**Background**

Small electronics workshops solder connector pins to circuit boards by hand. One hand holds the iron and the other the wire, so nothing holds the board and the joints vary. They need a semi-automatic soldering machine for the bench. The operator loads a board and starts the cycle by foot. The machine brings the iron to the pins, feeds solder wire and withdraws.

**Goals**

- Solder a row of five pins at 2.5 mm pitch in one touch.
- Withdraw the iron at least 30 mm from the pins for loading, and reach them again within 1 s.
- Press with 2 to 5 N with the standard iron, though board height varies by 1 mm either way.
- Work with the iron upright or slanted up to 30° to either side.
- Feed 0.8 to 1.0 mm wire at 20 mm/s or more, and draw it back.
- Cool the joint quickly once the solder has flowed.
- Carry, as an option, the customer's own straight solder tube (4 mm, minus tolerance) along with the iron.
- If power fails or the emergency stop is pressed, heat and drives go off and the iron leaves the work and stays up.

**Constraints**

- 200 machines a year.
- One 230 V outlet, 200 W, through an IEC 60320 C14 inlet. No compressed air.
- At most 600 mm wide, 500 mm deep and 450 mm high when set for upright work, leads included, mains cord excluded.
- At most 13 kg without solder, so that one person can carry it.
- Soldering station supplied: 150 W, about 126 × 220 × 107 mm, 2.3 kg.
- Its iron has a 17 mm neck and runs at 380 °C. Irons up to 0.2 kg heavier must also work.
- Solder reels up to 80 mm in diameter and length, 16 mm bore, 1 kg.
- Touchable metal and the soldering tip must be earthed.

The designer's answer:

## What the touch on five pins demands

Five 0.7 mm pins at 2.5 mm pitch span 10.7 mm, so a 12 mm blade covers the row. The row runs front to back. The iron tilts about a front-to-back axis, so the blade's edge stays parallel to the row at any slant.

Load cases:

- **Lift:** the moving slide weighs 5.3 N (estimate), and a heavier iron adds 2 N, 7.3 N in all.
- **Tip:** 2 to 5 N on the work. I also allow a 20 N sideways push by hand during cleaning.
- **Reel:** 10 N on its spindle.
- **Station:** 2.3 kg. Beside a 500 mm base it would make the machine 626 mm wide, so it goes on top.

## Choices that shape the machine

| Question | Chosen | Rejected, and why |
|---|---|---|
| Base | two slotted 30 × 150 mm aluminium profiles, 500 mm long | 10 mm steel plate: 500 × 300 × 10 mm weighs 11.8 kg of the 13 kg allowed |
| Lift drive | stepper with rack and pinion | air cylinder: no compressed air. Fine lead screw: locks itself, so a spring cannot raise the iron without power |
| Tip pressure | iron floats on a small ball rail | plain guide: jams in dirt, see below |
| Wire feeder | fixed behind the beam, with a hose to the tip | on the slide: its motor alone weighs 217 g, more than the whole allowance for a heavier iron |
| Sideways position | fixture slid by hand in a base slot | powered axis: one touch solders the whole row, so nothing needs to travel |

Two 140 mm columns carry a 30 × 90 mm beam. The beam overhangs the left column, which leaves the space under the iron open for tilting. Station, controller, feeder, reel and power box all hang on the beam's slots.

## Raising the iron without power

The lift runs on a 15 mm miniature ball rail, 100 mm long. The block is 58.8 mm long and travels 40 mm, which uses 98.8 mm. The tip moves from 50 to 90 mm above the base. The pins lie at 52 mm, so the tip clears them by 38 mm.

A tension spring pulls the slide up. Its rate is 81,500 × 0.8⁴ / (8 × 6.7³ × 74.25) = 0.19 N/mm. With 3 N of initial tension it pulls 8.4 N at the top and 16 N at the bottom, always more than 7.3 N.

The drive must overcome that spring. At the bottom it needs 16 − 5.3 + 3.8 (tip force) = 14.5 N plus friction. The 0.42 N m motor, run at a 1.4 A crest, gives 0.42 × 1.4/1.7 / √2 = 0.245 N m. On the 7.2 mm pinion radius that is 34 N, of which I rate 24 N for duty. The pinion has 18 teeth of module 0.8. At 60 mm/s the 38 mm take 0.63 s.

There is no encoder. Steps count from a home switch at the top.

## Keeping the tip force constant

The iron's arm floats 4 mm. Arm and iron weigh 1.7 N (estimate). A small spring of 0.267 N/mm, preloaded by 4 mm, adds 1.1 N, rising to 2.1 N. The tip therefore presses with 2.8 to 3.8 N. A set screw trims this.

The iron stands 52 mm from the float rail's axis. A plain guide as long as the block's 18.9 mm steel body jams once friction exceeds 18.9 / (2 × 52) = 0.18, which flux residue can bring about. Hence the 9 mm ball rail.

## Reaching the pins at a slant

The head hangs on an 8 mm swivel plate with ±35° of tilt. Two M5 screws at 56 mm radius clamp it. The 20 N push at 147 mm makes 2.9 N m, which needs 2,940 / (2 × 0.15 × 56) = 175 N per screw.

A slanted tip rises and moves aside. The nest can be raised 14 mm, the iron let down 12 mm in its arm, and the fixture slid 84 mm once two filler strips are prised out. At 35° the pins lie 119 / cos 35° = 145.3 mm from the pivot and 83.3 mm aside. The tip reaches 147 mm.

## Pushing soft wire through a hose

A knurled 12 mm wheel sits directly on a 0.26 N m stepper. Rated torque is 0.129 N m, or 21 N at the wheel's rim. The pinch spring gives about 0.85 × 9 × 51/27 = 14.5 N on the wire. Brass guides start 4 mm either side of the wheel's axis, so little wire is free to buckle.

A PTFE liner with a 1.2 mm bore runs through a jointed hose to a 1.6 mm needle. The hose holds its shape, so the operator aims the needle by hand. It stays with the frame while the iron moves.

The reel runs on a 15.7 mm spindle against a felt washer. With the largest reel, the spindle's 3.8 mm neck sees (10 × 52 + 1.6 × 54) / 5.4 = 112 MPa in bending, even without help from its shoulder.

## Pieces and how 200 a year are made

At this volume I use stock profile, laser cutting, milling and turning, and no moulds.

| Pieces | Material | Process and what it asks |
|---|---|---|
| Base, columns, beam, fixture tee, arm spacer | aluminium 6063-T6 | sawn profile; constant section |
| Slot strips | PVC | sawn profile |
| Swivel, carriage, side, stop and joining plates, shelf, fixture jaw | aluminium 6061-T6 | laser-cut; seats, sinks and threads machined after |
| Rail plate, gear housing, striker, iron arm, feeder body, lever | aluminium 6061-T6 | milled; inside corners rounded or left open |
| Posts, standoffs, blower spacer, reel collars | aluminium 6061-T6 | turned |
| Hanger, tube clamp | aluminium 6061-T6 | sawn bar, drilled |
| Pivot bush, wire guides, iron cotter | brass C360 | turned |
| Rack; pinion | steel C45 | teeth milled; hobbed |
| Feed wheel; reel spindle | steel C45; 11SMnPb30 | turned |
| Slotted link; spring strap | S355; DX51D | bent; laser-cut |
| Power box; front; lid | aluminium 6063; 6061; 5052 | sawn profile; laser-cut |
| Fixture nest | phenolic laminate | milled; draws little heat from the joint |
| Return spring; float and pinch springs | spring steel; stainless 304 | coiled |
| Needle | stainless 304 | cut tube |
| Face plate, feeder guard; boards | acrylic; FR4 | laser-cut; routed |

Motors, ball rails, hose, tip, 50 mm blower, 24 V supply, switches, pedal and controller case are bought.

## Mains, earth and loose leads

Station and supply are rated at 150 + 50 = 200 W, but the 50 W is the supply's output, and its losses come on top. Mains enters a closed box behind the beam. The stop button lies in the live core, so it cuts heater and motors together. It faces the operator beside the beam's end. After release, the drivers stay disabled until a key starts the homing.

Earth runs from the inlet to a stud in the lid, then to supply and station. A second stud feeds the base. Toothed washers bite through the anodising, and bare joining plates bond the two base profiles. The station's post is wired to the beam.

Leads to the head hang in loops, long enough for the full tilt and lift.

## Building and servicing it

1. Join the base profiles with their slot nuts inside. Add feet, columns, beam and strips.
2. Hang the swivel plate, rail plate and rail. Push on the lift drive, built aside with its rack.
3. Add carriage, float rail and return spring.
4. Mount shelf, station, power box, controller, feeder and reel.
5. Fit iron, blower, hose and fixture. Test the earth and aim the needle.

The reel comes off to the rear. The barrel nut frees the tip. The box lid comes off with its wires connected.

## Verdict against the brief

| Target | Verdict |
|---|---|
| Five pins in one touch | blade wide enough; joints to be tested |
| 30 mm clear, reached in 1 s | met: 38 mm; 0.63 s plus ramps |
| 2 to 5 N, ±1 mm height | 2.8 to 3.8 N upright and about 2.5 N at least when slanted, by calculation; pull of the iron's lead to be tested |
| 30° slant | met: 35° |
| 0.8 to 1.0 mm wire, 20 mm/s, both ways | wheel gives 27 mm/s; friction in the hose to be tested |
| Quick cooling | to be tested |
| Customer's tube | met: adjustable holder on the slide, with a 4 mm bore and a set screw |
| Iron up without power | 8.2 N of surplus at the pins, even with the heaviest iron; rise to the top to be tested with both irons |
| 230 V, 200 W | C14 inlet: met. Over 200 W at full ratings; draw with losses to be worked out and tested, and motor currents or heater power limited if it is too high |
| 600 × 500 × 450 mm | met: 541 wide, about 430 deep and 390 high with leads |
| 13 kg | 10 to 12 kg estimated; to be weighed |
| Station and irons | met: 3 mm shelf on the beam, which the station bends with under 10 MPa; 17.1 mm bore in the arm; 24 N rated lift |
| 80 × 80 mm, 1 kg reel | met: 5 mm free to shelf and power box; 112 MPa in the neck, where cold-drawn bar yields at 375 MPa or more |
| Earthing | tip, frame and mains box are wired. Not shown for head, slide, feeder, shelf and fixture, whose only paths are anodised joints and rail balls: they need earth leads or toothed washers, which the model doesn't have there yet. To be tested on each machine |

Trade-offs I accept:

- With the heaviest iron, only 8.4 − 7.3 = 1.1 N is left at the top to beat friction and the motor's idle drag, so it may stop short of the top. This one stays open: if the test confirms it, the return spring must be stronger.
- That iron also adds 2 N to the tip force, up to 5.8 N.
- The liner's bends take up an estimated 2.4 mm of a 5 mm draw-back, alike in every cycle.
- At 35° only 1.7 mm of reach and 0.7 mm of fixture travel remain.
- Before any tilting the hose must be swung away, and afterwards aimed again.
- The needle stays close over the pins, so the work has to slide in from the front, under it.
- Lost steps go unnoticed until the next homing.

One I don't accept:

- The barrel has a guard, but the 380 °C tip is open to the operator, whose hands load the work under it. Safe loading is therefore missed, and the machine can't be released without it. It needs a cover for the raised tip, and a lift that stays dead while hands can reach the nest; the model has neither. A fixed sleeve won't do, because the tip must leave it at the bottom, just where the hands are. Two things have to be worked out. The first is how a cover closes under the raised tip and opens before the iron comes down, clear of the needle and the customer's tube at every slant. The second is what detects hands at the nest and cuts the lift motor's current, so that the spring keeps the iron up whatever the pedal or controller does.

design.py (build123d, millimetres) builds the pieces and their assembly, and ends with product, the parts list, where each made piece names the folder of its shop programs. Its other words: bodies: what moves as one, the first standing still; joins: how the copies of a body hold; joints: a tree, each at 0 in the pose drawn; after: joints that move first; holds_by: the pair that keeps a setting, or hand, or load; loose: taken away before the rest moves; stops: copies that meet at the end of a range; couples: gears, screws, belts and cables; followers: pushed along until they touch; springs: their two ends; cables: drawn only; order: each copy with the way it comes from, and how far; show: about six seconds of the product at work; carries: the load of its use; yearly: how many are made in a year; spec: the ratings, loads, sizes and flows of such a product; drives: what moves each axis; tools: tool points with their payload. Part 1 of 4:

FILE: design.py
import math

from build123d import *


RIGHT, LEFT, REAR, FRONT, UP, DOWN = (1, 0, 0), (-1, 0, 0), (0, 1, 0), (0, -1, 0), (0, 0, 1), (0, 0, -1)

# ---- 30-series profile, slot 8
CELL = 30
SLOT_W, SLOT_LIP, SLOT_ROOM, SLOT_SIDE, SLOT_DEPTH = 8.2, 2.4, 16.5, 5.2, 9
REBATE_W, REBATE_H = 11.2, 0.8
WEB, CORE_D, CORNER_HOLE_D, CORNER_HOLE_IN, PROFILE_R = 2, 6.8, 3, 3.4, 1.5
STRIP_WALL, STRIP_DEPTH, STRIP_PLAY, STRIP_GRIP = REBATE_H, 4.5, 0.1, 0.04
STRIP_BARB, STRIP_RAMP, STRIP_LAND = 0.3, 0.8, 0.2  # the barb slopes both ways, so a strip can be prised out

# ---- Frame
PAD, PAD_H, PAD_IN = 40, 4, 2
BASE_L, BASE_CELLS = 500, 5
BASE_W = 2 * BASE_CELLS * CELL
BASE_TOP = PAD_H + CELL
SLOTS_Y = [CELL / 2 + k * CELL for k in range(2 * BASE_CELLS)]
COLUMN_L, COLUMN_Y = 140, SLOTS_Y[6]
COLUMNS_X = (307, BASE_L - CELL / 2)
BEAM_L, BEAM_CELLS = 305, 3
BEAM_X = BASE_L - BEAM_L
BEAM_FRONT, BEAM_REAR = COLUMN_Y - CELL / 2, COLUMN_Y + CELL / 2
BEAM_BOTTOM = BASE_TOP + COLUMN_L
BEAM_TOP = BEAM_BOTTOM + BEAM_CELLS * CELL
BEAM_Z = (BEAM_BOTTOM + BEAM_TOP) / 2
CAP_T = 4
BRACKET_LEG, BRACKET_W, BRACKET_T = 30, 28, 4
JOINER_W, JOINER_L, JOINER_T, JOINER_R = 16, 46, 3, 4
NUT_END, NUT_TAIL, NUT_BALL = 4, 8.5, 5  # slot nuts: from the thread to each end, and the sprung ball
STRIP_LENGTHS = {"full": BASE_L, "seam": 464, "left": 290, "fixture left": 155, "fixture right": 139, "filler": 76, "column": 140, "short": 86}

# ---- Screw holes: clearance, thread pitch, counterbore, countersink
CLEAR = {3: 3.4, 4: 4.5, 5: 5.5}
PITCH = {2: 0.4, 3: 0.5, 4: 0.7, 5: 0.8}
BORE = {3: 6, 4: 8}
SINK = {3: 6.8, 4: 9.1}
LEAD_IN = 0.3

# ---- Tilting head; sizes across and up count from its pivot
HEAD_X, TILT = 258, 35
SWIVEL_R, SWIVEL_H, SWIVEL_T, ARC_R = 65, 89, 8, 56  # its laser-cut top edge stands clear of the gear housing
PIVOT_D, PIVOT_SINK_D, PIVOT_SINK = 16, 21, 5
BUSH_FLANGE_D, BUSH_FLANGE_T, RUN_PLAY = 20, 1.5, 0.05
BUSH_L = SWIVEL_T - PIVOT_SINK + RUN_PLAY
POST_AT, POST_EAR_R, POST_D, POST_L = (-36, 56), 6, 7, 20
POST_HOLE, POST_NECK_D, POST_NECK_L = 3.2, 4.8, 8
PLATE_W, PLATE_T, PLATE_TOP, PLATE_BOTTOM = 60, 12, 45, -57
PLATE_SCREWS, PLATE_SINK, DOWEL_D, DOWEL_L, DOWEL_PRESS = 44, 6, 3, 12, 0.03
RAIL_W, RAIL_H, RAIL_L, RAIL_PITCH, RAIL_AT, RAIL_SINK = 15, 10, 100, 40, -6, 4.5  # MGN15 rail
BLOCK_W, BLOCK_H, BLOCK_L, BLOCK_STEEL, BLOCK_HOLES, BLOCK_AT = 32, 16, 58.8, 43.4, 25, -14  # MGN15H block
SEAT, SEAT_PLAY = 1, 0.1  # locating recesses
RAIL_SCREWS = (RAIL_AT - RAIL_PITCH, RAIL_AT + RAIL_PITCH)  # the block always covers the middle hole, which stays empty
LUG_HOLES, LUG_DOWEL, STOP_HOLES, EDGE_TAP = (29, 41), 35, (10, 24), 8
STOP_W, STOP_D, STOP_T, STOP_SCREW_OUT = 26, 25, 5, 21
LIFT_DOWN, LIFT_UP = 12, 28
PLATE_BACK = BEAM_FRONT - SWIVEL_T
RAIL_BACK = PLATE_BACK - PLATE_T + SEAT
BLOCK_FACE = RAIL_BACK - BLOCK_H

# ---- Carriage; sizes count from the middle of the rail block
CARRIAGE_X, CARRIAGE_T, CARRIAGE_BOTTOM, CARRIAGE_R = (-40, 44), 6, -30, 1
CARRIAGE_TOP = PLATE_TOP - BLOCK_AT - LIFT_UP
CARRIAGE_Z, CARRIAGE_BACK = BEAM_Z + BLOCK_AT, BLOCK_FACE + SEAT
CARRIAGE_FRONT = CARRIAGE_BACK - CARRIAGE_T
EAR_AT, EAR_R = (57, -18), 7
SIDE_HOLES, SIDE_SCREW = (12, -19), -3.5
SIDE_W, SIDE_H, SIDE_T, SIDE_EDGE, STRAP_AT = 25, 60, 3, 5, (13, -16)
STRIKER_X, STRIKER_Y, STRIKER_FOOT, STRIKER_T = (8, 32), (5, 29), 21.5, 8
STRIKER_SET = 1  # slots set the point where the home switch trips
FINGER_W, FINGER_T, FINGER_TOP, FINGER_R = 7, 3.4, 36, 3.5
# The return spring pulls 8.4 N at the top of the lift and 16 N at the bottom, against 5.3 N of slide and 2 N of payload: without power the iron rises.
RETURN_OD, RETURN_WIRE, RETURN_COILS, RETURN_FREE = 7.5, 0.8, 74.25, 72  # the quarter turn crosses its hooks
RETURN_TENSION = 3  # N, wound into its closed coils
STRAP_W, STRAP_T, STRAP_R, ANCHOR_AT, ANCHOR_L, ANCHOR_NECK_L = 10, 2, 2, -53, 9, 4  # a strap inside the side plate carries the post of the lower hook

# ---- Lift drive: rack and pinion inside the black housing
MOTOR_S, MOTOR_HOLES, MOTOR_PILOT, SHAFT_D, SHAFT_FLAT = 42.3, 31, 22, 5, 2  # NEMA 17
LIFT_MOTOR_L, LIFT_SHAFT_L, FEED_MOTOR_L, FEED_SHAFT_L = 40, 20, 34, 24
MODULE, TEETH, PRESSURE, BACKLASH = 0.8, 18, 20, 0.06
PINION_R = MODULE * TEETH / 2
PINION_W, HUB_D, HUB_L = 10, 12, 6
RACK_X, RACK_W, RACK_H, RACK_BOTTOM, RACK_L, RACK_HOLES = 25, 8, 6, -20, 118, (-14, 24)
RACK_GAPS = range(-14, 7)
HOUSING_X, HOUSING_S, HOUSING_L, HOUSING_CHAMFER = 16, 43, 24, 4
POCKET_D, POCKET_DEPTH, CHANNEL_W, CHANNEL_DEPTH, CHANNEL_PLAY, MOTOR_SINK = 22.1, 22, 7, 13.5, 0.3, 3
LUG_H, LUG_T, LUG_R = 21, 10, 2.5
MOTOR_Y, MOTOR_Z = BLOCK_FACE + RACK_H - MODULE + PINION_R, BEAM_Z + PLATE_TOP + HOUSING_S / 2
RACK_MESH = MOTOR_Z - CARRIAGE_Z - RACK_BOTTOM
SWITCH_HOLES, SWITCH_T, SWITCH_FREE, SWITCH_PUSH, SWITCH_TAP = 9.5, 6.4, 8.9, 0.8, 5
SWITCH_Z = CARRIAGE_Z + FINGER_TOP + LIFT_UP + SWITCH_FREE - SWITCH_PUSH

# ---- Iron and its holder
IRON_Y, ARM_Z, TIP_Z, FLOAT, REACH = 100, 200, 96, 4, 12
SPACER_S, SPACER_WALL, SPACER_X, FLOAT_STOP_X = 15, 2, (-24, 8), -18.5
SPACER_SCREWS, SPACER_GAP = (-10, 2), 0.5
ARM_W, ARM_H, ARM_NOSE, ARM_FLANGE, ARM_R = 24, 16, 16, 5, 3.5
ARM_BACK = CARRIAGE_FRONT - SPACER_S - SPACER_GAP - IRON_Y
ARM_BOTTOM, ARM_TOP = ARM_Z - ARM_H / 2, ARM_Z + ARM_H / 2
SPACER_Z = ARM_TOP - SPACER_S / 2
SLIDE_X, SLIDE_AT, SLIDE_W, SLIDE_H, SLIDE_L, SLIDE_PITCH, SLIDE_SINK = 36, -4, 9, 6.5, 50, 20, 3.5  # MGN9 rail of the float
SLIDER_W, SLIDER_H, SLIDER_L, SLIDER_STEEL, SLIDER_HOLES, SLIDER_TAP = 20, 10, 28.9, 18.9, (15, 10), 3  # MGN9C block
SLIDE_BACK = CARRIAGE_FRONT + SEAT
SLIDE_SCREWS = (SLIDE_AT - SLIDE_PITCH, SLIDE_AT + SLIDE_PITCH)
PAD_X, PAD_BACK = SLIDE_X + SLIDER_W / 2 + 1.5, SLIDE_BACK - SLIDER_H - IRON_Y
# The float's own 1.7 N and its spring press the tip on the work with 2.8 to 3.8 N; a set screw under the spring trims this.
FLOAT_X, FLOAT_Y, FLOAT_LUG_W, FLOAT_TAP, FLOAT_SEAT_D, FLOAT_SEAT, FLOAT_SCREW_L = 17.5, CARRIAGE_FRONT - STRIKER_T / 2, 9, 7, 4.2, 2, 5
FLOAT_OD, FLOAT_WIRE, FLOAT_COILS, FLOAT_PRELOAD = 4, 0.4, 18, 4
FLOAT_L = CARRIAGE_Z + STRIKER_Y[0] + FLOAT_SEAT - ARM_BOTTOM - FLOAT_SCREW_L
NECK_D, NECK_PLAY, KEY_AT = 17, 0.1, 11
COTTER_D, COTTER_HOLE, COTTER_NOSE_D, COTTER_ANGLE, COTTER_OUT, KEY_TAP = 7, 4.2, 5.2, 25, 1, 7  # the thumb screw wedges a cotter against the iron's neck
BARREL_D, BARREL_Z, NUT_D, NUT_L, BLADE_W, BLADE_T = 8, 112, 19, 25, 12, 3
NUT_THREAD, NUT_TAP, HEATER_Z = 16, 11, 120
WIRE_GUARD_WIRE, WIRE_GUARD_PITCH, WIRE_GUARD_TURNS = 1.2, 5.2, 14
BLOWER_T, BLOWER_GAP, BLOWER_AT, BLOWER_ROTOR, BLOWER_TURN = 15, 9, (13, -27), (-3, -3), -33

# ---- Holder for a plain solder tube, on the left of the carriage
LINK_W, LINK_T, LINK_R, LINK_H, LINK_FOOT, LINK_Z = 12, 3, 4, 120, 27, 148
LINK_SLOT, LINK_HOLE = (20, 114), 16
HANGER_S, HANGER_L, HANGER_PIVOT, HANGER_TAP = 10, 38, 5, 8
CLAMP_L, CLAMP_TUBE_AT, CLAMP_TUBE_D, CLAMP_TAP = 20, 15, 4, 7
LINK_X, LINK_Y = HEAD_X + CARRIAGE_X[0] - SIDE_T - LINK_T, CARRIAGE_BACK - CARRIAGE_T / 2

# ---- Wire feeder behind the beam; sizes count from its motor shaft
FEED_X, FEED_Z, STANDOFF_L, STANDOFF_D, STANDOFF_X = 335, 234, 37, 16, 32
FEED_Y = BEAM_REAR + STANDOFF_L
FEEDER_X, FEEDER_Y, FEEDER_T, FEEDER_H, FEEDER_R = (-39, 39), (-25, 23), 5, 25, 3
BOSS_X, BOSS_BOTTOM, BOSS_SCREW_X, BOSS_TAP = (20, 37), -4, 24, 6
WIRE_D, WIRE_UP, WIRE_OUT = 0.8, 6.45, 14
WIRE_GAP = 0.5  # the lever is drawn on its stop; wire of 0.6 to 1.2 lifts it off and takes the spring's pinch of 15 N
WHEEL_D, WHEEL_W, IDLER_D, IDLER_W = 12, 6, 10, 4
IDLER_UP = (WHEEL_D + IDLER_D) / 2 + WIRE_GAP
LEVER_PIVOT, LEVER_H, LEVER_T, LEVER_TAIL, LEVER_L, LEVER_OPEN = (-27, 19), 8, 5.8, 8, 75, 4
LEVER_PIVOT_D, LEVER_SCREW_D, LEVER_BOSS_D, LEVER_GRIP_AT = 4, 3.6, 5, 70
LEVER_Z = FEEDER_T + RUN_PLAY
LEVER_BOSS_TOP = WIRE_OUT - IDLER_W / 2 - LEVER_Z
OUTLET_TOP = LEVER_PIVOT[1] - LEVER_H / 2
INLET_TOP = round(LEVER_PIVOT[1] - LEVER_TAIL * math.sin(math.radians(LEVER_OPEN)) - LEVER_H / 2 * math.cos(math.radians(LEVER_OPEN)), 2)
PINCH_OD, PINCH_WIRE, PINCH_COILS, PINCH_L, PINCH_FREE, PINCH_TAP = 7, 0.7, 10, 16, 25, 13
GUIDE_D, GUIDE_L, GUIDE_BORE, GUIDE_NOSE_D, GUIDE_NOSE_L, GUIDE_FROM = 5, 34, 1.7, 3.4, 3, 4
FUNNEL_ANGLE, INLET_FUNNEL_D, OUTLET_FUNNEL_D = 60, 4.4, 3
# The liner suits wire of 0.8 to 1.0; liner and needle are changed for other wire. Its bends lose 2.4 of the 5 that the wire is drawn back, alike in every cycle.
LINER_D, LINER_BORE, COLLAR_D, COLLAR_T, CRIMP_D, CRIMP_L = 3, 1.2, 8.6, 3, 4.6, 10
PORT_D, PORT_PITCH, PORT_DRILL, PORT_TAP, PORT_DEPTH = 9.73, 0.907, 8.8, 7, 9  # G1/8
GUARD_H, GUARD_T, GUARD_AT = 26, 2, 8
OUTLET_GUIDE_L = BOSS_X[1] - PORT_DEPTH - GUIDE_FROM
REEL_X, REEL_D, REEL_L, REEL_BORE, REEL_WOUND = 432, 55, 54, 16, 42
SPINDLE_D, SPINDLE_L, SPINDLE_STUD, TOMMY_D, TOMMY_AT, RELIEF_D, RELIEF_W = REEL_BORE - 0.3, 108, 8, 4, 6, 3.8, 1.5  # takes reels to 80 x 80 (DIN 46399 K80, 1 kg)
RING_D, RING_W, FELT_T = 26, 12, 2.6  # the outer collar squeezes a felt washer, which keeps the reel from running on
WIRE_Y, WIRE_Z = FEED_Y + WIRE_OUT, FEED_Z + WIRE_UP

# ---- Jointed hose, 1/4 inch: heading and rise of each link from the feeder on, and last of the nozzle
HOSE_PITCH, HOSE_BALL, HOSE_FOOT, NOZZLE_L, HOSE_SWING = 15, 6, 13, 30, 100
NEEDLE_D, NEEDLE_WALL, NEEDLE_OUT = 1.6, 0.15, 22
NEEDLE_IN, NEEDLE_LINED, NEEDLE_GRIP = 10, 8, 0.015  # lengths that nozzle and liner grip, and the 1% of stretch that acetal bears
NEEDLE_L = NEEDLE_OUT + NEEDLE_IN + NEEDLE_LINED
HOSE_SET = [(202, 10), (225, 20), (249, 29), (263, 40), (239, 50), (204, 46), (183, 29), (182, 22), (184, 20), (189, 17), (195, 6), (208, -14), (226, -31), (236, -38),
            (242, -39), (253, -43), (283, -56), (327, -59), (342, -54), (342, -55), (340, -55), (340, -58), (339, -60), (337, -61), (337, -56), (340, -48), (339, -42), (340, -49)]

# ---- Station and its shelf
STATION_AT, STATION_LEAN = (441, 141, 270), 16
STATION_W, STATION_H, STATION_L, STATION_SEAM, STATION_CROWN, BEZEL_T = 120, 93, 200, 41, 7, 10
STATION_KEYS = [(24, 63), (14, 53), (34, 53), (24, 43)]
STATION_FEET = [(x, y) for x in (-46, 46) for y in (84, 184)]
STATION_SCREWS = STATION_FEET[:2]  # the left feet, which a key reaches beside the power box
SHELF_W, SHELF_L, SHELF_T, SHELF_R, SHELF_SCREWS = 116, 164, 3, 3, 52
SHELF_FRONT = BEAM_FRONT + 1
SHELF_EARS, SHELF_EAR_X, SHELF_EAR_W = (228, 308), 375, 12  # they carry the clips of the iron's lead

# ---- Power box behind the beam, a length of closed enclosure profile; sizes count from the middle of its front end
BOX_W, BOX_H, BOX_L, BOX_T, BOX_R = 64, 100, 150, 2, 4
BOX_PORT_D, BOX_PORT_BOSS, BOX_PORT_SLIT, BOX_TAP = 2.5, 6.4, 1.3, 9
BOX_PORTS = (BOX_W - 2 * BOX_R, BOX_H - 2 * BOX_R)
BOX_X, BOX_Z, FRONT_T, FRONT_WING, LID_T = 509, 213, 3, 25, 2
BOX_SCREWS = [(BOX_W / 2 + 8, BEAM_Z + k * CELL - BOX_Z) for k in (-1, 0, 1)]
SUPPLY_AT, SUPPLY_HOLES, SUPPLY_SCREW_IN = 52.5, (74, 62), 2  # enclosed 50 W supply, 99 x 82 x 30: live parts lie behind its M3 holes
INLET_AT, INLET_CUT, GLANDS, GLAND_HOLE = (-10, -18), (27.5, 47.5), [(17, -33), (-13, 34)], 12.2  # IEC 60320 C14 inlet
EARTH_AT, LID_EARTH_AT, STUD_D, LUG_THICK, LOCK_T, EARTH_NUT_H = (11, 17), (19, -8), 4, 0.75, 0.5, 3.2
STOP_AT, STOP_HOLE = (-11, BEAM_Z - BOX_Z), 16.2  # the stop button faces the operator, beside the controller

# ---- Controller; sizes count from the middle of its back
CASE_X, CASE_W, CASE_H, CASE_D, CASE_SPLIT, CASE_EARS, EAR_T, CASE_R = 422, 120, 90, 40, 10, 132, 3, 3
BAY_W, BAY_TOP, BAY_BOTTOM = 102, 31.5, -38
FACE_W, FACE_H, FACE_T, FACE_AT, FACE_R = 101, 66, 1, -4, 2
DISPLAY_AT, DISPLAY_W, DISPLAY_H, DISPLAY_T = (-15, 3), 50.4, 19, 8
KEY_D, KEY_PLAY, KEYS_AT, KEYS_OUT = 8, 0.6, (32, -13), 9.5
KEYS = [(KEYS_AT[0] + dx * KEYS_OUT, KEYS_AT[1] + dy * KEYS_OUT) for dx, dy in ((0, 1), (-1, 0), (1, 0), (0, -1))]
BUTTONS, KNOBS, TERMINAL_AT = [(-36, 37.5), (-26, 37.5)], [(-13, 37), (-1, 37), (11, 37)], (33, 37.5)
BOARD_T, BOARD_Z, BOARD_GAP, BOARD_HOLE = 1.6, 12.4, 15, 3.2
MAIN_W, MAIN_H, MAIN_NOTCH, PANEL_W, PANEL_H, PANEL_AT, BOARD_R = 114, 85, 8, 100, 64, -3, 1
BOARD_HOLES = [(x, y) for x in (-45, 45) for y in (-29, 23)]
SOCKETS = {"blower": (-34, 2), "lift": (-18, 4), "feed": (0, 4), "pedal": (13, 3)}  # place and poles
SOCKET_Y, HEADER_AT, DRIVERS = -33, (0, 23), [(-21, -19), (3, -19)]
JACK_AT, JACK_UP, PLUG_AT, PLUG_TURN, PLUG_L, ENTRY_UP = (33.5, -43), 6.5, 7.5, 25, 15, 4.5
JACK_PINS, JACK_PIN_D = [(JACK_AT[0] + x, JACK_AT[1] + y) for x, y in ((0, 13.7), (0, 7.7), (4.7, 10.7))], 1.6  # type PJ-102AH
PANEL_Z = BOARD_Z + BOARD_T + BOARD_GAP

# ---- Fixture and work
TEE_W, TEE_H, TEE_L, TEE_FOOT, TEE_WEB, TEE_R = 40, 41, 54, 3, 4, 1
FIXTURE_Y, TEE_SLOTS, FIXTURE_SET = SLOTS_Y[3], 30, 15
NEST_T, NEST_H, NEST_UP, JAW_T, NEST_SCREWS = 7, 30, 8, 3, 42
NEST_SET = 14  # slots in the tee raise the nest to a tilted iron
NEST_POCKET, NEST_WALL_W, NEST_R, NEST_LEAD_IN, NEST_LEAD_ANGLE, WORK_PLAY = 8, 16, 2, 0.9, 30, 0.2  # the work slides in from the front, under the needle
WORK_W, WORK_FOOT, WORK_HEAD, WORK_T, PIN_S, PIN_PITCH, PINS_Z = 18, 5, 6.5, 1.6, 0.7, 2.5, 86
NEST_Z = BASE_TOP + NEST_UP + NEST_H / 2
NEST_FLOOR = NEST_Z + NEST_H / 2 - NEST_POCKET
WORK_H = PINS_Z - PIN_S - WORK_T - NEST_FLOOR

PEDAL_AT, PEDAL_TURN, PEDAL_LEAN, PEDAL_L, PEDAL_TOE, PEDAL_PIN, PEDAL_SWING = (448, 28), -7, 10, 108, 7.5, (16, 13), 5
PEDAL_TOP, PEDAL_SIDES, PEDAL_WALL, PEDAL_HEEL, PEDAL_ARC, RIB_TURN, RIB_PITCH, PIT_PITCH = (22, 35, 43), (25.5, 30.5, 31.5), 2, 7, (38, 43), -36, 8.3, 5.6

# ---- Leads and their clips
LEAD_D, MOTOR_LEAD_D, FAN_LEAD_D, CLIP_Z = 5, 4, 3, 98
UNDER_CLIPS, BEAM_CLIP_X, BEAM_CLIP_W = [(387, RIGHT), (408, RIGHT), (425, LEFT)], 275, 15  # under the beam and behind it, wide enough to span a slot
CLIP_W, CLIP_T, CLIP_ARM, CLIP_END, CLIP_GRIP = 10, 1.2, 9.5, 5, 0.2  # a P-clip's screw draws its loop shut under the size of the lead
CLIP_H = 2 * CLIP_T + CLIP_GRIP
COIL = [(428, 116), (427, 196), (398, 228), (398, 280), (456, 280), (456, 228), (433, 216), (433, 172), (477, 150), (477, 110)]

CUT = Mode.SUBTRACT
LOW = (Align.CENTER, Align.CENTER, Align.MIN)


def facing(point, way, across=None):
    """A place at point whose z looks along way; on upright faces its y points up."""
    across = across or (Vector(UP).cross(Vector(way)) if abs(Vector(way).normalized().Z) < 0.999 else RIGHT)
    return Plane(point, across, way).location


def slab(x, y, z, mode=Mode.ADD):
    """A box between three pairs of coordinates, in the part being built."""
    with Locations((sum(x) / 2, sum(y) / 2, sum(z) / 2)):
        Box(abs(x[1] - x[0]), abs(y[1] - y[0]), abs(z[1] - z[0]), mode=mode)


def round_bar(d, point, way, length, mode=Mode.ADD):
    """A cylinder from point along way, in the part being built."""
    with Locations(facing(point, way)):
        Cylinder(d / 2, length, align=LOW, mode=mode)


def blind_thread(d, point, way, depth):
    """A tapped hole from point along way, drilled three pitches deeper."""
    round_bar(d, point, way, depth, CUT)
    round_bar(d - PITCH[d], point, way, depth + 3 * PITCH[d], CUT)


def lead_in(d, point, way):
    """The chamfer at the mouth of a bore that runs from point along way."""
    with Locations(facing(point, way)):
        Cone(d / 2 + LEAD_IN, d / 2 - LEAD_IN, 2 * LEAD_IN, align=LOW, mode=CUT)


def turned(*profile):
    """The solid of revolution about z of a profile of (radius, z)."""
    with BuildPart() as part:
        with BuildSketch(Plane.XZ):
            Polygon(*(profile if sum(a[0] * b[1] - b[0] * a[1] for a, b in zip(profile, profile[1:] + profile[:1])) > 0 else profile[::-1]), align=None)
        revolve(axis=Axis.Z)
    return part.part


def sleeve(outside, inside, length):
    return turned((inside / 2, 0), (outside / 2, 0), (outside / 2, length), (inside / 2, length))


def both_sides(half):
    """The outline whose right half is given, rising."""
    return [*half, *[(-x, y) for x, y in reversed(half)]]


def square(pitch, across=None):
    return [(x * pitch / 2, y * (across or pitch) / 2) for x in (-1, 1) for y in (-1, 1)]


# ======== Frame
def profile_section(cells):
    edge = CELL / 2
    floor = SLOT_ROOM / 2 - SLOT_DEPTH + SLOT_SIDE
    slot = both_sides([(floor, -SLOT_DEPTH), (SLOT_ROOM / 2, -SLOT_SIDE), (SLOT_ROOM / 2, -SLOT_LIP), (SLOT_W / 2, -SLOT_LIP), (SLOT_W / 2, -REBATE_H), (REBATE_W / 2, -REBATE_H), (REBATE_W / 2, 0)])
    neck, waist = edge - SLOT_ROOM / 2 - WEB, SLOT_DEPTH
    slant = 2 * edge - SLOT_ROOM / 2 - SLOT_SIDE - WEB * math.sqrt(2)
    void = both_sides([(neck, WEB - edge), (neck, neck - slant), (waist, waist - slant), (waist, slant - waist), (neck, slant - neck), (neck, edge - WEB)])
    middles = [(k - (cells - 1) / 2) * CELL for k in range(cells)]
    with BuildSketch() as section:
        RectangleRounded(cells * CELL, CELL, PROFILE_R)
        with Locations(*[Location((x, side * edge), 90 - 90 * side) for x in middles for side in (1, -1)], *[Location((side * cells * edge, 0), -90 * side) for side in (1, -1)]):
            Polygon(*slot, align=None, mode=CUT)
        with GridLocations(CELL, 0, cells, 1):
            Circle(CORE_D / 2, mode=CUT)
        with GridLocations(cells * CELL - 2 * CORNER_HOLE_IN, CELL - 2 * CORNER_HOLE_IN, 2, 2):
            Circle(CORNER_HOLE_D / 2, mode=CUT)
        if cells > 1:
            with GridLocations(CELL, 0, cells - 1, 1):
                Polygon(*void, align=None, mode=CUT)
    return section.sketch


def profile(cells, length):
    section = profile_section(cells)
    with BuildPart() as part:
        extrude(section, length)
    return part.part


def make_base_profile():
    return profile(BASE_CELLS, BASE_L)


def make_column():
    return profile(1, COLUMN_L)


def make_beam():
    return profile(BEAM_CELLS, BEAM_L)


def strip_outline():
    leg, cap = SLOT_W / 2 + STRIP_GRIP, REBATE_W / 2 - STRIP_PLAY
    barb = [(leg + STRIP_BARB, -SLOT_LIP - STRIP_RAMP - STRIP_LAND), (leg + STRIP_BARB, -SLOT_LIP - STRIP_RAMP), (leg, -SLOT_LIP)]
    return both_sides([(leg - STRIP_WALL, -STRIP_WALL), (leg - STRIP_WALL, -STRIP_DEPTH), (leg - STRIP_PLAY, -STRIP_DEPTH), *barb, (leg, -REBATE_H), (cap, -REBATE_H), (cap, 0)])


def make_strip(kind):
    with BuildPart() as part:
        with BuildSketch():
            Polygon(*strip_outline(), align=None)
        extrude(amount=STRIP_LENGTHS[kind])
    return part.part


def make_joining_plate():
    with BuildPart() as part:
        with BuildSketch():
            RectangleRounded(JOINER_W, JOINER_L, JOINER_R)
        extrude(amount=JOINER_T)
        with Locations((0, 0, JOINER_T)), GridLocations(0, CELL, 1, 2):
            CounterSinkHole(CLEAR[4] / 2, SINK[4] / 2, counter_sink_angle=90)
    return part.part


def make_shelf():
    with BuildPart() as part:
        with BuildSketch():
            with Locations((0, SHELF_FRONT + SHELF_L / 2 - STATION_AT[1])):
                RectangleRounded(SHELF_W, SHELF_L, SHELF_R)
            with Locations(*[(-SHELF_W / 2, y - STATION_AT[1]) for y in SHELF_EARS]):
                SlotCenterToCenter(2 * (STATION_AT[0] - SHELF_EAR_X) - SHELF_W, SHELF_EAR_W)
        extrude(amount=SHELF_T)
        with Locations(*[(SHELF_EAR_X - STATION_AT[0], y - STATION_AT[1], SHELF_T) for y in SHELF_EARS]):
            Hole(4 / 2)
        with Locations((0, COLUMN_Y - STATION_AT[1], SHELF_T)), GridLocations(SHELF_SCREWS, 0, 2, 1):
            Hole(CLEAR[5] / 2)
        with Locations(*[facing((x, y, 0), DOWN) for x, y in STATION_SCREWS]):
            CounterSinkHole(CLEAR[4] / 2, SINK[4] / 2, counter_sink_angle=90)
    return part.part


# ======== Tilting head
def make_swivel_plate():
    with BuildPart() as part:
        with BuildSketch():
            Circle(SWIVEL_R)
            Rectangle(2 * SWIVEL_R + 2, SWIVEL_H, mode=Mode.INTERSECT)
            with Locations((POST_AT[0], SWIVEL_H / 2)):
                SlotCenterToCenter(2 * POST_AT[1] - SWIVEL_H, 2 * POST_EAR_R, rotation=90)
            for middle in (0, 180):
                SlotArc(Edge.make_circle(ARC_R, start_angle=middle - TILT, end_angle=middle + TILT), CLEAR[5], mode=CUT)
        extrude(amount=SWIVEL_T)
        with Locations((0, 0, SWIVEL_T)):
            CounterBoreHole(PIVOT_D / 2, PIVOT_SINK_D / 2, PIVOT_SINK)
            with GridLocations(PLATE_SCREWS, PLATE_SCREWS, 2, 2):
                Hole(4 / 2)
            with GridLocations(PLATE_SCREWS, 0, 2, 1):
                Hole((DOWEL_D - DOWEL_PRESS) / 2)
            with Locations(POST_AT):
                Hole(3 / 2)
        lead_in(PIVOT_D, (0, 0, SWIVEL_T - PIVOT_SINK), DOWN)
        for side in (-1, 1):
            lead_in(DOWEL_D - DOWEL_PRESS, (side * PLATE_SCREWS / 2, 0, SWIVEL_T), DOWN)
    return part.part


def bush_profile():
    r = (PIVOT_D - RUN_PLAY) / 2
    return [(r - LEAD_IN, 0), (r, LEAD_IN), (r, BUSH_L), (BUSH_FLANGE_D / 2, BUSH_L), (BUSH_FLANGE_D / 2, BUSH_L + BUSH_FLANGE_T)]


def make_pivot_bush():
    return turned((CLEAR[5] / 2, 0), *bush_profile(), (CLEAR[5] / 2, BUSH_L + BUSH_FLANGE_T))


def hook_post(length, neck):
    """A sleeve that its screw clamps; a spring's hook lies on the neck, between the shoulder and the screw's head."""
    with BuildPart() as part:
        Cylinder(POST_D / 2, length - neck, align=LOW)
        Cylinder(POST_NECK_D / 2, length, align=LOW)
        Hole(POST_HOLE / 2)
    return part.part


def make_spring_post():
    return hook_post(POST_L, POST_NECK_L)


def make_anchor_post():
    return hook_post(ANCHOR_L, ANCHOR_NECK_L)


def make_rail_plate():
    with BuildPart() as part:
        slab((-PLATE_W / 2, PLATE_W / 2), (PLATE_BOTTOM, PLATE_TOP), (0, PLATE_T))
        slab((-(RAIL_W + SEAT_PLAY) / 2, (RAIL_W + SEAT_PLAY) / 2), (PLATE_BOTTOM, PLATE_TOP), (PLATE_T - SEAT, PLATE_T), CUT)
        with Locations((0, 0, PLATE_T)):
            with GridLocations(PLATE_SCREWS, PLATE_SCREWS, 2, 2):
                CounterBoreHole(CLEAR[4] / 2, BORE[4] / 2, PLATE_SINK)
            with GridLocations(PLATE_SCREWS, 0, 2, 1):
                Hole((DOWEL_D + RUN_PLAY) / 2)
            with Locations(*[(0, y) for y in RAIL_SCREWS]):
                Hole(3 / 2)
        for side in (-1, 1):
            lead_in(DOWEL_D + RUN_PLAY, (side * PLATE_SCREWS / 2, 0, 0), UP)
        for y in LUG_HOLES:
            blind_thread(3, (PLATE_W / 2, y, (PLATE_T + LUG_R) / 2), LEFT, EDGE_TAP)
        round_bar(DOWEL_D - DOWEL_PRESS, (PLATE_W / 2, LUG_DOWEL, (PLATE_T + LUG_R) / 2), LEFT, DOWEL_L / 2 + 1, CUT)
        lead_in(DOWEL_D - DOWEL_PRESS, (PLATE_W / 2, LUG_DOWEL, (PLATE_T + LUG_R) / 2), LEFT)
        for x in STOP_HOLES:
            blind_thread(3, (x, PLATE_BOTTOM, PLATE_T / 2), REAR, EDGE_TAP)
    return part.part


def make_stop_plate():
    with BuildPart() as part:
        with BuildSketch():
            with Locations((PLATE_W / 2 - STOP_W / 2, -STOP_D / 2)):
                RectangleRounded(STOP_W, STOP_D, CARRIAGE_R)
        extrude(amount=STOP_T)
        with Locations(*[(x, -PLATE_T / 2, STOP_T) for x in STOP_HOLES]):
            Hole(CLEAR[3] / 2)
        with Locations((RACK_X, -STOP_SCREW_OUT, STOP_T)):
            Hole(4 / 2)
    return part.part


CHANNEL_X = -(PINION_R + RACK_H - MODULE + CHANNEL_PLAY)
LUG_X = (PLATE_BACK - PLATE_T - MOTOR_Y, PLATE_BACK - LUG_R - MOTOR_Y)
LUG_HOLE_X = sum(LUG_X) / 2


def housing_plan():
    with BuildSketch() as plan:
        Rectangle(HOUSING_S, HOUSING_S)
        chamfer(plan.vertices(), HOUSING_CHAMFER)
    return plan.sketch


def make_gear_housing():
    half, plan = HOUSING_S / 2, housing_plan()
    with BuildPart() as part:
        extrude(plan, HOUSING_L)
        slab(LUG_X, (-half - LUG_H, -half), (HOUSING_L - LUG_T, HOUSING_L))
        fillet([e for e in part.edges().filter_by(Axis.Z) if abs(e.center().Y + half) < 0.01 and e.length < LUG_T + 1], LUG_R)
        round_bar(POCKET_D, (0, 0, 0), UP, POCKET_DEPTH, CUT)
        lead_in(POCKET_D, (0, 0, 0), UP)
        slab((CHANNEL_X, CHANNEL_X + CHANNEL_W), (-half, half), (0, CHANNEL_DEPTH), CUT)
        with Locations((0, 0, HOUSING_L)), GridLocations(MOTOR_HOLES, MOTOR_HOLES, 2, 2):
            CounterBoreHole(CLEAR[3] / 2, BORE[3] / 2, MOTOR_SINK)
        with Locations(*[(LUG_HOLE_X, BEAM_Z + y - MOTOR_Z, HOUSING_L) for y in LUG_HOLES]):
            CounterSinkHole(CLEAR[3] / 2, SINK[3] / 2, counter_sink_angle=90)
        with Locations((LUG_HOLE_X, BEAM_Z + LUG_DOWEL - MOTOR_Z, HOUSING_L)):
            Hole((DOWEL_D + RUN_PLAY) / 2)
        lead_in(DOWEL_D + RUN_PLAY, (LUG_HOLE_X, BEAM_Z + LUG_DOWEL - MOTOR_Z, HOUSING_L - LUG_T), UP)
        for side in (-1, 1):
            blind_thread(2, (-half, SWITCH_Z - MOTOR_Z, (HOUSING_L + side * SWITCH_HOLES) / 2), RIGHT, SWITCH_TAP)
    return part.part


def make_pinion():
    base, root, tip = PINION_R * math.cos(math.radians(PRESSURE)), PINION_R - 1.25 * MODULE, PINION_R + MODULE
    involute = lambda r: math.tan(math.acos(base / r)) - math.acos(base / r)
    half = lambda r: math.degrees((math.pi * MODULE / 2 - BACKLASH) / (2 * PINION_R) + involute(PINION_R) - involute(r))
    polar = lambda r, angle: Vector(r, 0).rotate(Axis.Z, angle)
    radii = [base + (tip - base) * (k / 5) ** 2 for k in range(6)]
    with BuildPart() as part:
        with BuildSketch():
            with BuildLine():
                for middle in range(0, 360, 360 // TEETH):
                    for side in (-1, 1):
                        Line(polar(root, middle + side * half(base)), polar(base, middle + side * half(base)))
                        Spline(*[polar(r, middle + side * half(r)) for r in radii])
                    CenterArc((0, 0), tip, middle - half(tip), 2 * half(tip))
                    CenterArc((0, 0), root, middle + half(base), 360 / TEETH - 2 * half(base))
            make_face()
        extrude(amount=PINION_W)
        Cylinder(HUB_D / 2, PINION_W + HUB_L, align=LOW)
        Hole(SHAFT_D / 2)
        lead_in(SHAFT_D, (0, 0, 0), UP)
        lead_in(SHAFT_D, (0, 0, PINION_W + HUB_L), DOWN)
        round_bar(3, (0, 0, PINION_W + HUB_L / 2), RIGHT, HUB_D, CUT)
    return part.part


def make_rack():
    slope, line = math.tan(math.radians(PRESSURE)), RACK_H - MODULE
    gap = (math.pi * MODULE / 2 + BACKLASH) / 2
    with BuildPart() as part:
        slab((0, RACK_L), (-RACK_W / 2, RACK_W / 2), (0, RACK_H))
        with BuildSketch(Plane.XZ):
            with Locations(*[(RACK_MESH + k * math.pi * MODULE, line) for k in RACK_GAPS]):
                Polygon(*both_sides([(gap - 1.25 * MODULE * slope, -1.25 * MODULE), (gap + MODULE * slope, MODULE)]), align=None)
        extrude(amount=RACK_W, both=True, mode=CUT)
        with Locations(*[(y - RACK_BOTTOM, 0, RACK_H) for y in RACK_HOLES]):
            Hole(3 / 2)
    return part.part


# ======== Carriage
RECESS_X = (-(BLOCK_W + SEAT_PLAY) / 2, RACK_X + (RACK_W + SEAT_PLAY) / 2)
SLIDE_SEAT_X = (SLIDE_X - (SLIDE_W + SEAT_PLAY) / 2, SLIDE_X + (SLIDE_W + SEAT_PLAY) / 2)
STRIKER_HOLES = [(BLOCK_HOLES / 2, BLOCK_HOLES / 2), (RACK_X, RACK_HOLES[1])]
CARRIAGE_SUNK = [(-BLOCK_HOLES / 2, -BLOCK_HOLES / 2), (BLOCK_HOLES / 2, -BLOCK_HOLES / 2), (RACK_X, RACK_HOLES[0])]


def carriage_plan():
    with BuildSketch() as plan:
        with Locations((sum(CARRIAGE_X) / 2, (CARRIAGE_TOP + CARRIAGE_BOTTOM) / 2)):
            RectangleRounded(CARRIAGE_X[1] - CARRIAGE_X[0], CARRIAGE_TOP - CARRIAGE_BOTTOM, CARRIAGE_R)
        with Locations((CARRIAGE_X[1], EAR_AT[1])):
            SlotCenterToCenter(2 * (EAR_AT[0] - CARRIAGE_X[1]), 2 * EAR_R)
    return plan.sketch


def make_carriage_plate():
    plan = carriage_plan()
    with BuildPart() as part:
        extrude(plan, CARRIAGE_T)
        slab(RECESS_X, (CARRIAGE_BOTTOM, CARRIAGE_TOP), (0, SEAT), CUT)
        slab(SLIDE_SEAT_X, (CARRIAGE_BOTTOM, CARRIAGE_TOP), (CARRIAGE_T - SEAT, CARRIAGE_T), CUT)
        with Locations((0, 0, CARRIAGE_T)):
            with Locations(*STRIKER_HOLES, (-BLOCK_HOLES / 2, BLOCK_HOLES / 2)):
                Hole(CLEAR[3] / 2)
            with Locations(*CARRIAGE_SUNK):
                CounterSinkHole(CLEAR[3] / 2, SINK[3] / 2, counter_sink_angle=90)
            with Locations(*[(x, SPACER_Z - CARRIAGE_Z) for x in SPACER_SCREWS], *[(SLIDE_X, y) for y in SLIDE_SCREWS]):
                Hole(3 / 2)
            with Locations(EAR_AT):
                Hole(4 / 2)
        for y in (*SIDE_HOLES, SIDE_SCREW):
            blind_thread(3, (CARRIAGE_X[0], y, CARRIAGE_T / 2), RIGHT, EDGE_TAP)
    return part.part


def make_striker():
    with BuildPart() as part:
        with BuildSketch() as plan:
            (left, right), (low, high) = STRIKER_X, STRIKER_Y
            Polygon((left, low), (STRIKER_FOOT, low), (right, high), (right, FINGER_TOP), (right - FINGER_W, FINGER_TOP), (right - FINGER_W, high), (left, high), align=None)
            fillet(plan.vertices().sort_by_distance((right - FINGER_W, high))[0], FINGER_R)
        extrude(amount=STRIKER_T)
        slab(STRIKER_X, (high, FINGER_TOP), (0, STRIKER_T - FINGER_T), CUT)
        with BuildSketch(), Locations(*STRIKER_HOLES):
            SlotCenterToCenter(2 * STRIKER_SET, CLEAR[3], rotation=90)
        extrude(amount=STRIKER_T, mode=CUT)
        round_bar(FLOAT_SEAT_D, (FLOAT_X, low, CARRIAGE_FRONT - FLOAT_Y), REAR, FLOAT_SEAT, CUT)
    return part.part


def make_side_plate():
    with BuildPart() as part:
        with BuildSketch():
            with Locations((SIDE_EDGE - SIDE_W / 2, 0)):
                RectangleRounded(SIDE_W, SIDE_H, CARRIAGE_R)
        extrude(amount=SIDE_T)
        with Locations(*[(0, y, SIDE_T) for y in SIDE_HOLES], (-STRAP_AT[0], STRAP_AT[1], SIDE_T)):
            Hole(CLEAR[3] / 2)
        with Locations((0, SIDE_SCREW, SIDE_T)):
            CounterSinkHole(CLEAR[3] / 2, SINK[3] / 2, counter_sink_angle=90)
    return part.part


STRAP_HOLES = [(-STRAP_AT[0], STRAP_AT[1]), (-STRAP_AT[0], ANCHOR_AT)]


def make_spring_strap():  # its heel bears on the back of the carriage plate and keeps it from turning
    rear, front, heel = -STRAP_AT[0] - STRAP_W / 2, STRAP_W / 2 - STRAP_AT[0], -CARRIAGE_T / 2
    top, knee, bottom = STRAP_AT[1] + STRAP_W / 2, CARRIAGE_BOTTOM + STRAP_R, ANCHOR_AT - STRAP_W / 2
    with BuildPart() as part:
        with BuildSketch() as plan:
            Polygon((rear, bottom), (front, bottom), (front, knee), (heel, knee), (heel, top), (rear, top), align=None)
            fillet(plan.vertices(), STRAP_R)
            with Locations(*STRAP_HOLES):
                Circle(3 / 2, mode=CUT)
        extrude(amount=STRAP_T)
    return part.part


# The return spring's hooks lie over the neck of the spring post and under that of the anchor post.
RETURN_TOP = Vector(HEAD_X + POST_AT[0], PLATE_BACK - POST_L + POST_NECK_L / 2, BEAM_Z + POST_AT[1] + (POST_NECK_D + RETURN_WIRE) / 2)
RETURN_FOOT = Vector(HEAD_X + CARRIAGE_X[0] + STRAP_T + ANCHOR_L - ANCHOR_NECK_L / 2, RETURN_TOP.Y, CARRIAGE_Z + ANCHOR_AT - (POST_NECK_D + RETURN_WIRE) / 2)
RETURN_L = (RETURN_TOP - RETURN_FOOT).length


def make_return_spring():
    return sleeve(RETURN_OD, RETURN_OD - 2 * RETURN_WIRE, RETURN_L)


def make_arm_spacer():  # the ends of the slot in its front wall are the float's stops
    inside = SPACER_S / 2 - SPACER_WALL
    with BuildPart() as part:
        with BuildSketch(Plane.YZ.offset(SPACER_X[0])):
            Rectangle(SPACER_S, SPACER_S)
            Rectangle(2 * inside, 2 * inside, mode=CUT)
        extrude(amount=SPACER_X[1] - SPACER_X[0])
        for x in SPACER_SCREWS:
            round_bar(CLEAR[3], (x, 0, 0), DOWN, SPACER_S, CUT)
            round_bar(BORE[3], (x, 0, 0), UP, SPACER_S, CUT)
        with BuildSketch(Plane.XY.offset(inside)):
            with Locations((FLOAT_STOP_X, ARM_Z + FLOAT / 2 - SPACER_Z)):
                SlotOverall(FLOAT + 3, CLEAR[3], rotation=90)
        extrude(amount=SPACER_WALL, mode=CUT)
    return part.part


ARM_FRONT = ARM_BACK - ARM_FLANGE
ARM_SCREWS = [(SLIDE_X + i * SLIDER_HOLES[0] / 2, k * SLIDER_HOLES[1] / 2) for i in (-1, 1) for k in (-1, 1)]


def make_iron_arm():  # behind the iron it has a pad on the float's block and a lug for the float spring
    half, pad, back = ARM_W / 2, PAD_X, CARRIAGE_FRONT - SPACER_GAP - IRON_Y
    left, right = FLOAT_X - FLOAT_LUG_W / 2, FLOAT_X + FLOAT_LUG_W / 2
    with BuildPart() as part:
        with BuildSketch() as plan:
            Polygon((half, -ARM_NOSE), (half, ARM_FRONT), (pad, ARM_FRONT), (pad, PAD_BACK), (right, PAD_BACK), (right, back), (left, back), (left, ARM_BACK),
                    (SPACER_X[0], ARM_BACK), (SPACER_X[0], ARM_FRONT), (-half, ARM_FRONT), (-half, -ARM_NOSE), align=None)
            fillet([plan.vertices().sort_by_distance(corner)[0] for corner in ((half, ARM_FRONT), (-half, ARM_FRONT), (right, PAD_BACK), (left, ARM_BACK))], ARM_R)
        extrude(amount=ARM_H)
        slab((0, pad), (PAD_BACK, back), (ARM_H - FLOAT, ARM_H), CUT)
        Hole((NECK_D + NECK_PLAY) / 2)
        lead_in(NECK_D + NECK_PLAY, (0, 0, ARM_H), DOWN)
        for x, z in ARM_SCREWS:
            round_bar(CLEAR[3], (x, ARM_FRONT, ARM_H / 2 + z), REAR, PAD_BACK - ARM_FRONT, CUT)
        round_bar(3, (FLOAT_STOP_X, ARM_FRONT, ARM_H / 2), REAR, ARM_FLANGE, CUT)
        round_bar(5, (FLOAT_X, FLOAT_Y - IRON_Y, 0), UP, FLOAT_TAP, CUT)
        round_bar(FLOAT_SEAT_D, (FLOAT_X, FLOAT_Y - IRON_Y, 0), UP, ARM_H, CUT)
        round_bar(4, (-half, -KEY_AT, ARM_H / 2), RIGHT, ARM_W, CUT)
        round_bar(COTTER_D + NECK_PLAY, (KEY_TAP - half, -KEY_AT, ARM_H / 2), RIGHT, ARM_W, CUT)
    return part.part


def cotter_profile():
    """Its cone is tangent to the iron's neck; z counts from the iron's axis."""
    angle = math.radians(COTTER_ANGLE)
    touch = (KEY_AT - NECK_D / 2 * math.cos(angle), NECK_D / 2 * math.sin(angle))
    return [*[(d / 2, round(touch[1] + (d / 2 - touch[0]) / math.tan(angle) - 0.03, 2)) for d in (COTTER_NOSE_D, COTTER_D)], (COTTER_D / 2, ARM_W / 2 + COTTER_OUT)]


def make_iron_cotter():
    outside = cotter_profile()
    return turned((COTTER_HOLE / 2, outside[0][1]), *outside, (COTTER_HOLE / 2, outside[-1][1]))


def make_float_spring():
    return sleeve(FLOAT_OD, FLOAT_OD - 2 * FLOAT_WIRE, FLOAT_L)


def make_blower_spacer():
    return sleeve(POST_D, CLEAR[4], BLOWER_GAP)


def make_slotted_link():
    with BuildPart() as part:
        with BuildSketch(Plane.XZ) as side:
            Polygon((0, 0), (LINK_FOOT, 0), (LINK_FOOT, LINK_T), (LINK_T, LINK_T), (LINK_T, LINK_H), (0, LINK_H), align=None)
            fillet(side.vertices().sort_by_distance((LINK_T, LINK_T))[0], LINK_R)
            fillet(side.vertices().sort_by_distance((0, 0))[0], LINK_R + LINK_T)
        extrude(amount=LINK_W / 2, both=True)
        fillet(part.edges().filter_by(Axis.X).group_by(Axis.Z)[-1], LINK_W / 3)
        with BuildSketch(Plane.YZ):
            with Locations((0, sum(LINK_SLOT) / 2)):
                SlotCenterToCenter(LINK_SLOT[1] - LINK_SLOT[0], CLEAR[3], rotation=90)
        extrude(amount=LINK_T, mode=CUT)
        with Locations((LINK_HOLE, 0, LINK_T)):
            Hole(CLEAR[4] / 2)
    return part.part


def make_hanger():
    with BuildPart() as part:
        Box(HANGER_S, HANGER_S, HANGER_L, align=LOW)
        blind_thread(4, (0, 0, HANGER_L), DOWN, HANGER_TAP)
        round_bar(CLEAR[4], (-HANGER_S / 2, 0, HANGER_PIVOT), RIGHT, HANGER_S, CUT)
    return part.part


def make_tube_clamp():
    with BuildPart() as part:
        slab((0, CLAMP_L), (-HANGER_S / 2, HANGER_S / 2), (-HANGER_S / 2, HANGER_S / 2))
        blind_thread(4, (0, 0, 0), RIGHT, CLAMP_TAP)
        round_bar(CLAMP_TUBE_D, (CLAMP_TUBE_AT, -HANGER_S / 2, 0), REAR, HANGER_S, CUT)
        round_bar(3, (CLAMP_TUBE_AT, 0, 0), UP, HANGER_S, CUT)
    return part.part


# ======== Wire feeder
def make_feeder_body():
    with BuildPart() as part:
        with BuildSketch():
            with Locations((0, sum(FEEDER_Y) / 2)):
                RectangleRounded(FEEDER_X[1] - FEEDER_X[0], FEEDER_Y[1] - FEEDER_Y[0], FEEDER_R)
        extrude(amount=FEEDER_T)
        with Locations((0, 0, FEEDER_T)):
            Hole(POCKET_D / 2)
            with GridLocations(MOTOR_HOLES, MOTOR_HOLES, 2, 2):
                CounterSinkHole(CLEAR[3] / 2, SINK[3] / 2, counter_sink_angle=90)
            with Locations((0, BEAM_Z - FEED_Z)), GridLocations(2 * STANDOFF_X, 0, 2, 1):
                Hole(CLEAR[5] / 2)
            with Locations(LEVER_PIVOT):
                Hole(3 / 2)
        lead_in(POCKET_D, (0, 0, 0), UP)
        for side, top in ((1, OUTLET_TOP), (-1, INLET_TOP)):
            slab((side * BOSS_X[0], side * BOSS_X[1]), (BOSS_BOTTOM, top), (FEEDER_T, FEEDER_H))
            round_bar(GUIDE_D + RUN_PLAY, (0, WIRE_UP, WIRE_OUT), (side, 0, 0), BOSS_X[1], CUT)
            round_bar(3, (side * BOSS_SCREW_X, WIRE_UP, WIRE_OUT), UP, FEEDER_H, CUT)
            blind_thread(3, (side * BOSS_SCREW_X, 0, FEEDER_H), DOWN, BOSS_TAP)
        round_bar(PORT_D, (BOSS_X[1], WIRE_UP, WIRE_OUT), LEFT, PORT_TAP, CUT)
        round_bar(PORT_DRILL, (BOSS_X[1], WIRE_UP, WIRE_OUT), LEFT, PORT_DEPTH, CUT)
        blind_thread(3, (BOSS_SCREW_X, OUTLET_TOP, LEVER_Z + LEVER_T / 2), FRONT, PINCH_TAP)
    return part.part


def make_feeder_standoff():
    return sleeve(STANDOFF_D, CLEAR[5], STANDOFF_L)

def make_feed_wheel():
    with BuildPart() as part:
        Cylinder(WHEEL_D / 2, WHEEL_W + HUB_L, align=LOW)  # knurled on the wire's track
        Hole(SHAFT_D / 2)
        lead_in(SHAFT_D, (0, 0, 0), UP)
        lead_in(SHAFT_D, (0, 0, WHEEL_W + HUB_L), DOWN)
        round_bar(3, (0, 0, WHEEL_W + HUB_L / 2), RIGHT, WHEEL_D, CUT)
    return part.part


IDLER_AT = (-LEVER_PIVOT[0], IDLER_UP - LEVER_PIVOT[1])


def make_pinch_lever():
    with BuildPart() as part:
        with BuildSketch() as plan:
            with Locations((-LEVER_TAIL, 0)):
                Rectangle(LEVER_TAIL + LEVER_L, LEVER_H, align=(Align.MIN, Align.CENTER))
            with Locations((IDLER_AT[0], IDLER_AT[1] / 2)):
                SlotCenterToCenter(-IDLER_AT[1], LEVER_H, rotation=90)
            fillet([v for v in plan.vertices() if abs(v.Y + LEVER_H / 2) < 0.01 and abs(v.X - IDLER_AT[0]) < LEVER_H], FEEDER_R)
        extrude(amount=LEVER_T)
        round_bar(LEVER_BOSS_D, (*IDLER_AT, 0), UP, LEVER_BOSS_TOP)
        round_bar(3, (*IDLER_AT, 0), UP, LEVER_BOSS_TOP, CUT)
        round_bar(4, (LEVER_GRIP_AT, 0, 0), UP, LEVER_T, CUT)
        Hole((LEVER_PIVOT_D + RUN_PLAY) / 2)
        lead_in(LEVER_PIVOT_D + RUN_PLAY, (0, 0, LEVER_T), DOWN)
        round_bar(LEVER_SCREW_D, (BOSS_SCREW_X - LEVER_PIVOT[0], -LEVER_H / 2, LEVER_T / 2), REAR, LEVER_H, CUT)
    return part.part


def make_pinch_spring():
    return sleeve(PINCH_OD, PINCH_OD - 2 * PINCH_WIRE, PINCH_L)


def funnel_depth(mouth, bore):
    return (mouth - bore) / 2 / math.tan(math.radians(FUNNEL_ANGLE / 2))


def guide_outside(length):
    return [(GUIDE_NOSE_D / 2, 0), (GUIDE_D / 2, GUIDE_NOSE_L), (GUIDE_D / 2, length)]


def make_wire_guide():  # the wire enters at its tail
    return turned((GUIDE_BORE / 2, 0), *guide_outside(GUIDE_L), (INLET_FUNNEL_D / 2, GUIDE_L), (GUIDE_BORE / 2, GUIDE_L - funnel_depth(INLET_FUNNEL_D, GUIDE_BORE)))


def make_outlet_guide():  # the wire enters at its nose; its tail holds the liner's collar against the hose's foot
    return turned((OUTLET_FUNNEL_D / 2, 0), *guide_outside(OUTLET_GUIDE_L), (GUIDE_BORE / 2, OUTLET_GUIDE_L), (GUIDE_BORE / 2, funnel_depth(OUTLET_FUNNEL_D, GUIDE_BORE)))


def make_feeder_guard():
    with BuildPart() as part:
        with BuildSketch():
            with Locations((0, GUARD_AT)):
                RectangleRounded(2 * BOSS_X[1], GUARD_H, FEEDER_R)
            with GridLocations(2 * BOSS_SCREW_X, 0, 2, 1):
                Circle(CLEAR[3] / 2, mode=CUT)
        extrude(amount=GUARD_T)
    return part.part


def make_reel_spindle():
    r, stud = SPINDLE_D / 2, 5 / 2
    with BuildPart() as part:
        add(turned((0, -SPINDLE_STUD), (stud - 2 * LEAD_IN, -SPINDLE_STUD), (stud, 2 * LEAD_IN - SPINDLE_STUD), (stud, -RELIEF_W), (RELIEF_D / 2, -RELIEF_W), (RELIEF_D / 2, 0), (r, 0), (r, SPINDLE_L - 1), (r - 1, SPINDLE_L), (0, SPINDLE_L)))
        round_bar(TOMMY_D, (-r, 0, SPINDLE_L - TOMMY_AT), RIGHT, SPINDLE_D, CUT)
    return part.part


def make_reel_collar():
    with BuildPart() as part:
        add(sleeve(RING_D, REEL_BORE, RING_W))
        lead_in(REEL_BORE, (0, 0, 0), UP)
        round_bar(3, (0, 0, RING_W / 2), RIGHT, RING_D, CUT)
    return part.part


def make_needle():
    return sleeve(NEEDLE_D, NEEDLE_D - 2 * NEEDLE_WALL, NEEDLE_L)


# ======== Power box
def box_section():
    with BuildSketch() as section:
        RectangleRounded(BOX_W, BOX_H, BOX_R)
        RectangleRounded(BOX_W - 2 * BOX_T, BOX_H - 2 * BOX_T, BOX_R - BOX_T, mode=CUT)
        with GridLocations(*BOX_PORTS, 2, 2):
            Circle(BOX_PORT_BOSS / 2)
            Circle(BOX_PORT_D / 2, mode=CUT)
        with Locations(*[Location((x, y), math.degrees(math.atan2(-y / BOX_PORTS[1], -x / BOX_PORTS[0]))) for x, y in square(*BOX_PORTS)]):
            Rectangle(BOX_PORT_BOSS, BOX_PORT_SLIT, align=(Align.MIN, Align.CENTER), mode=CUT)
    return section.sketch


def make_power_box():  # it has no openings: its walls carry off the supply's heat
    section = box_section()
    with BuildPart() as part:
        extrude(section, BOX_L)
        for x, y in square(*BOX_PORTS):
            round_bar(3, (x, y, 0), UP, BOX_TAP, CUT)
            round_bar(3, (x, y, BOX_L), DOWN, BOX_TAP, CUT)
        for z, y in square(*SUPPLY_HOLES):
            round_bar(CLEAR[3], (BOX_W / 2, y, SUPPLY_AT + z), LEFT, BOX_T, CUT)
    return part.part


def make_box_front():  # its wing is bolted to the beam
    with BuildPart() as part:
        with BuildSketch():
            with Locations((FRONT_WING / 2, 0)):
                RectangleRounded(BOX_W + FRONT_WING, BOX_H, BOX_R)
            with Locations(*BOX_SCREWS):
                Circle(CLEAR[5] / 2, mode=CUT)
            with Locations(STOP_AT):
                Circle(STOP_HOLE / 2, mode=CUT)
        extrude(amount=FRONT_T)
        with Locations(*[facing((x, y, 0), DOWN) for x, y in square(*BOX_PORTS)]):
            CounterSinkHole(CLEAR[3] / 2, SINK[3] / 2, counter_sink_angle=90)
    return part.part


def make_box_lid():
    with BuildPart() as part:
        with BuildSketch():
            RectangleRounded(BOX_W, BOX_H, BOX_R)
            with GridLocations(*BOX_PORTS, 2, 2):
                Circle(CLEAR[3] / 2, mode=CUT)
            with Locations(INLET_AT):
                RectangleRounded(*INLET_CUT, 1, mode=CUT)
            with Locations(*GLANDS):
                Circle(GLAND_HOLE / 2, mode=CUT)
            with Locations(EARTH_AT, LID_EARTH_AT):
                Circle(STUD_D / 2, mode=CUT)
        extrude(amount=LID_T)
    return part.part
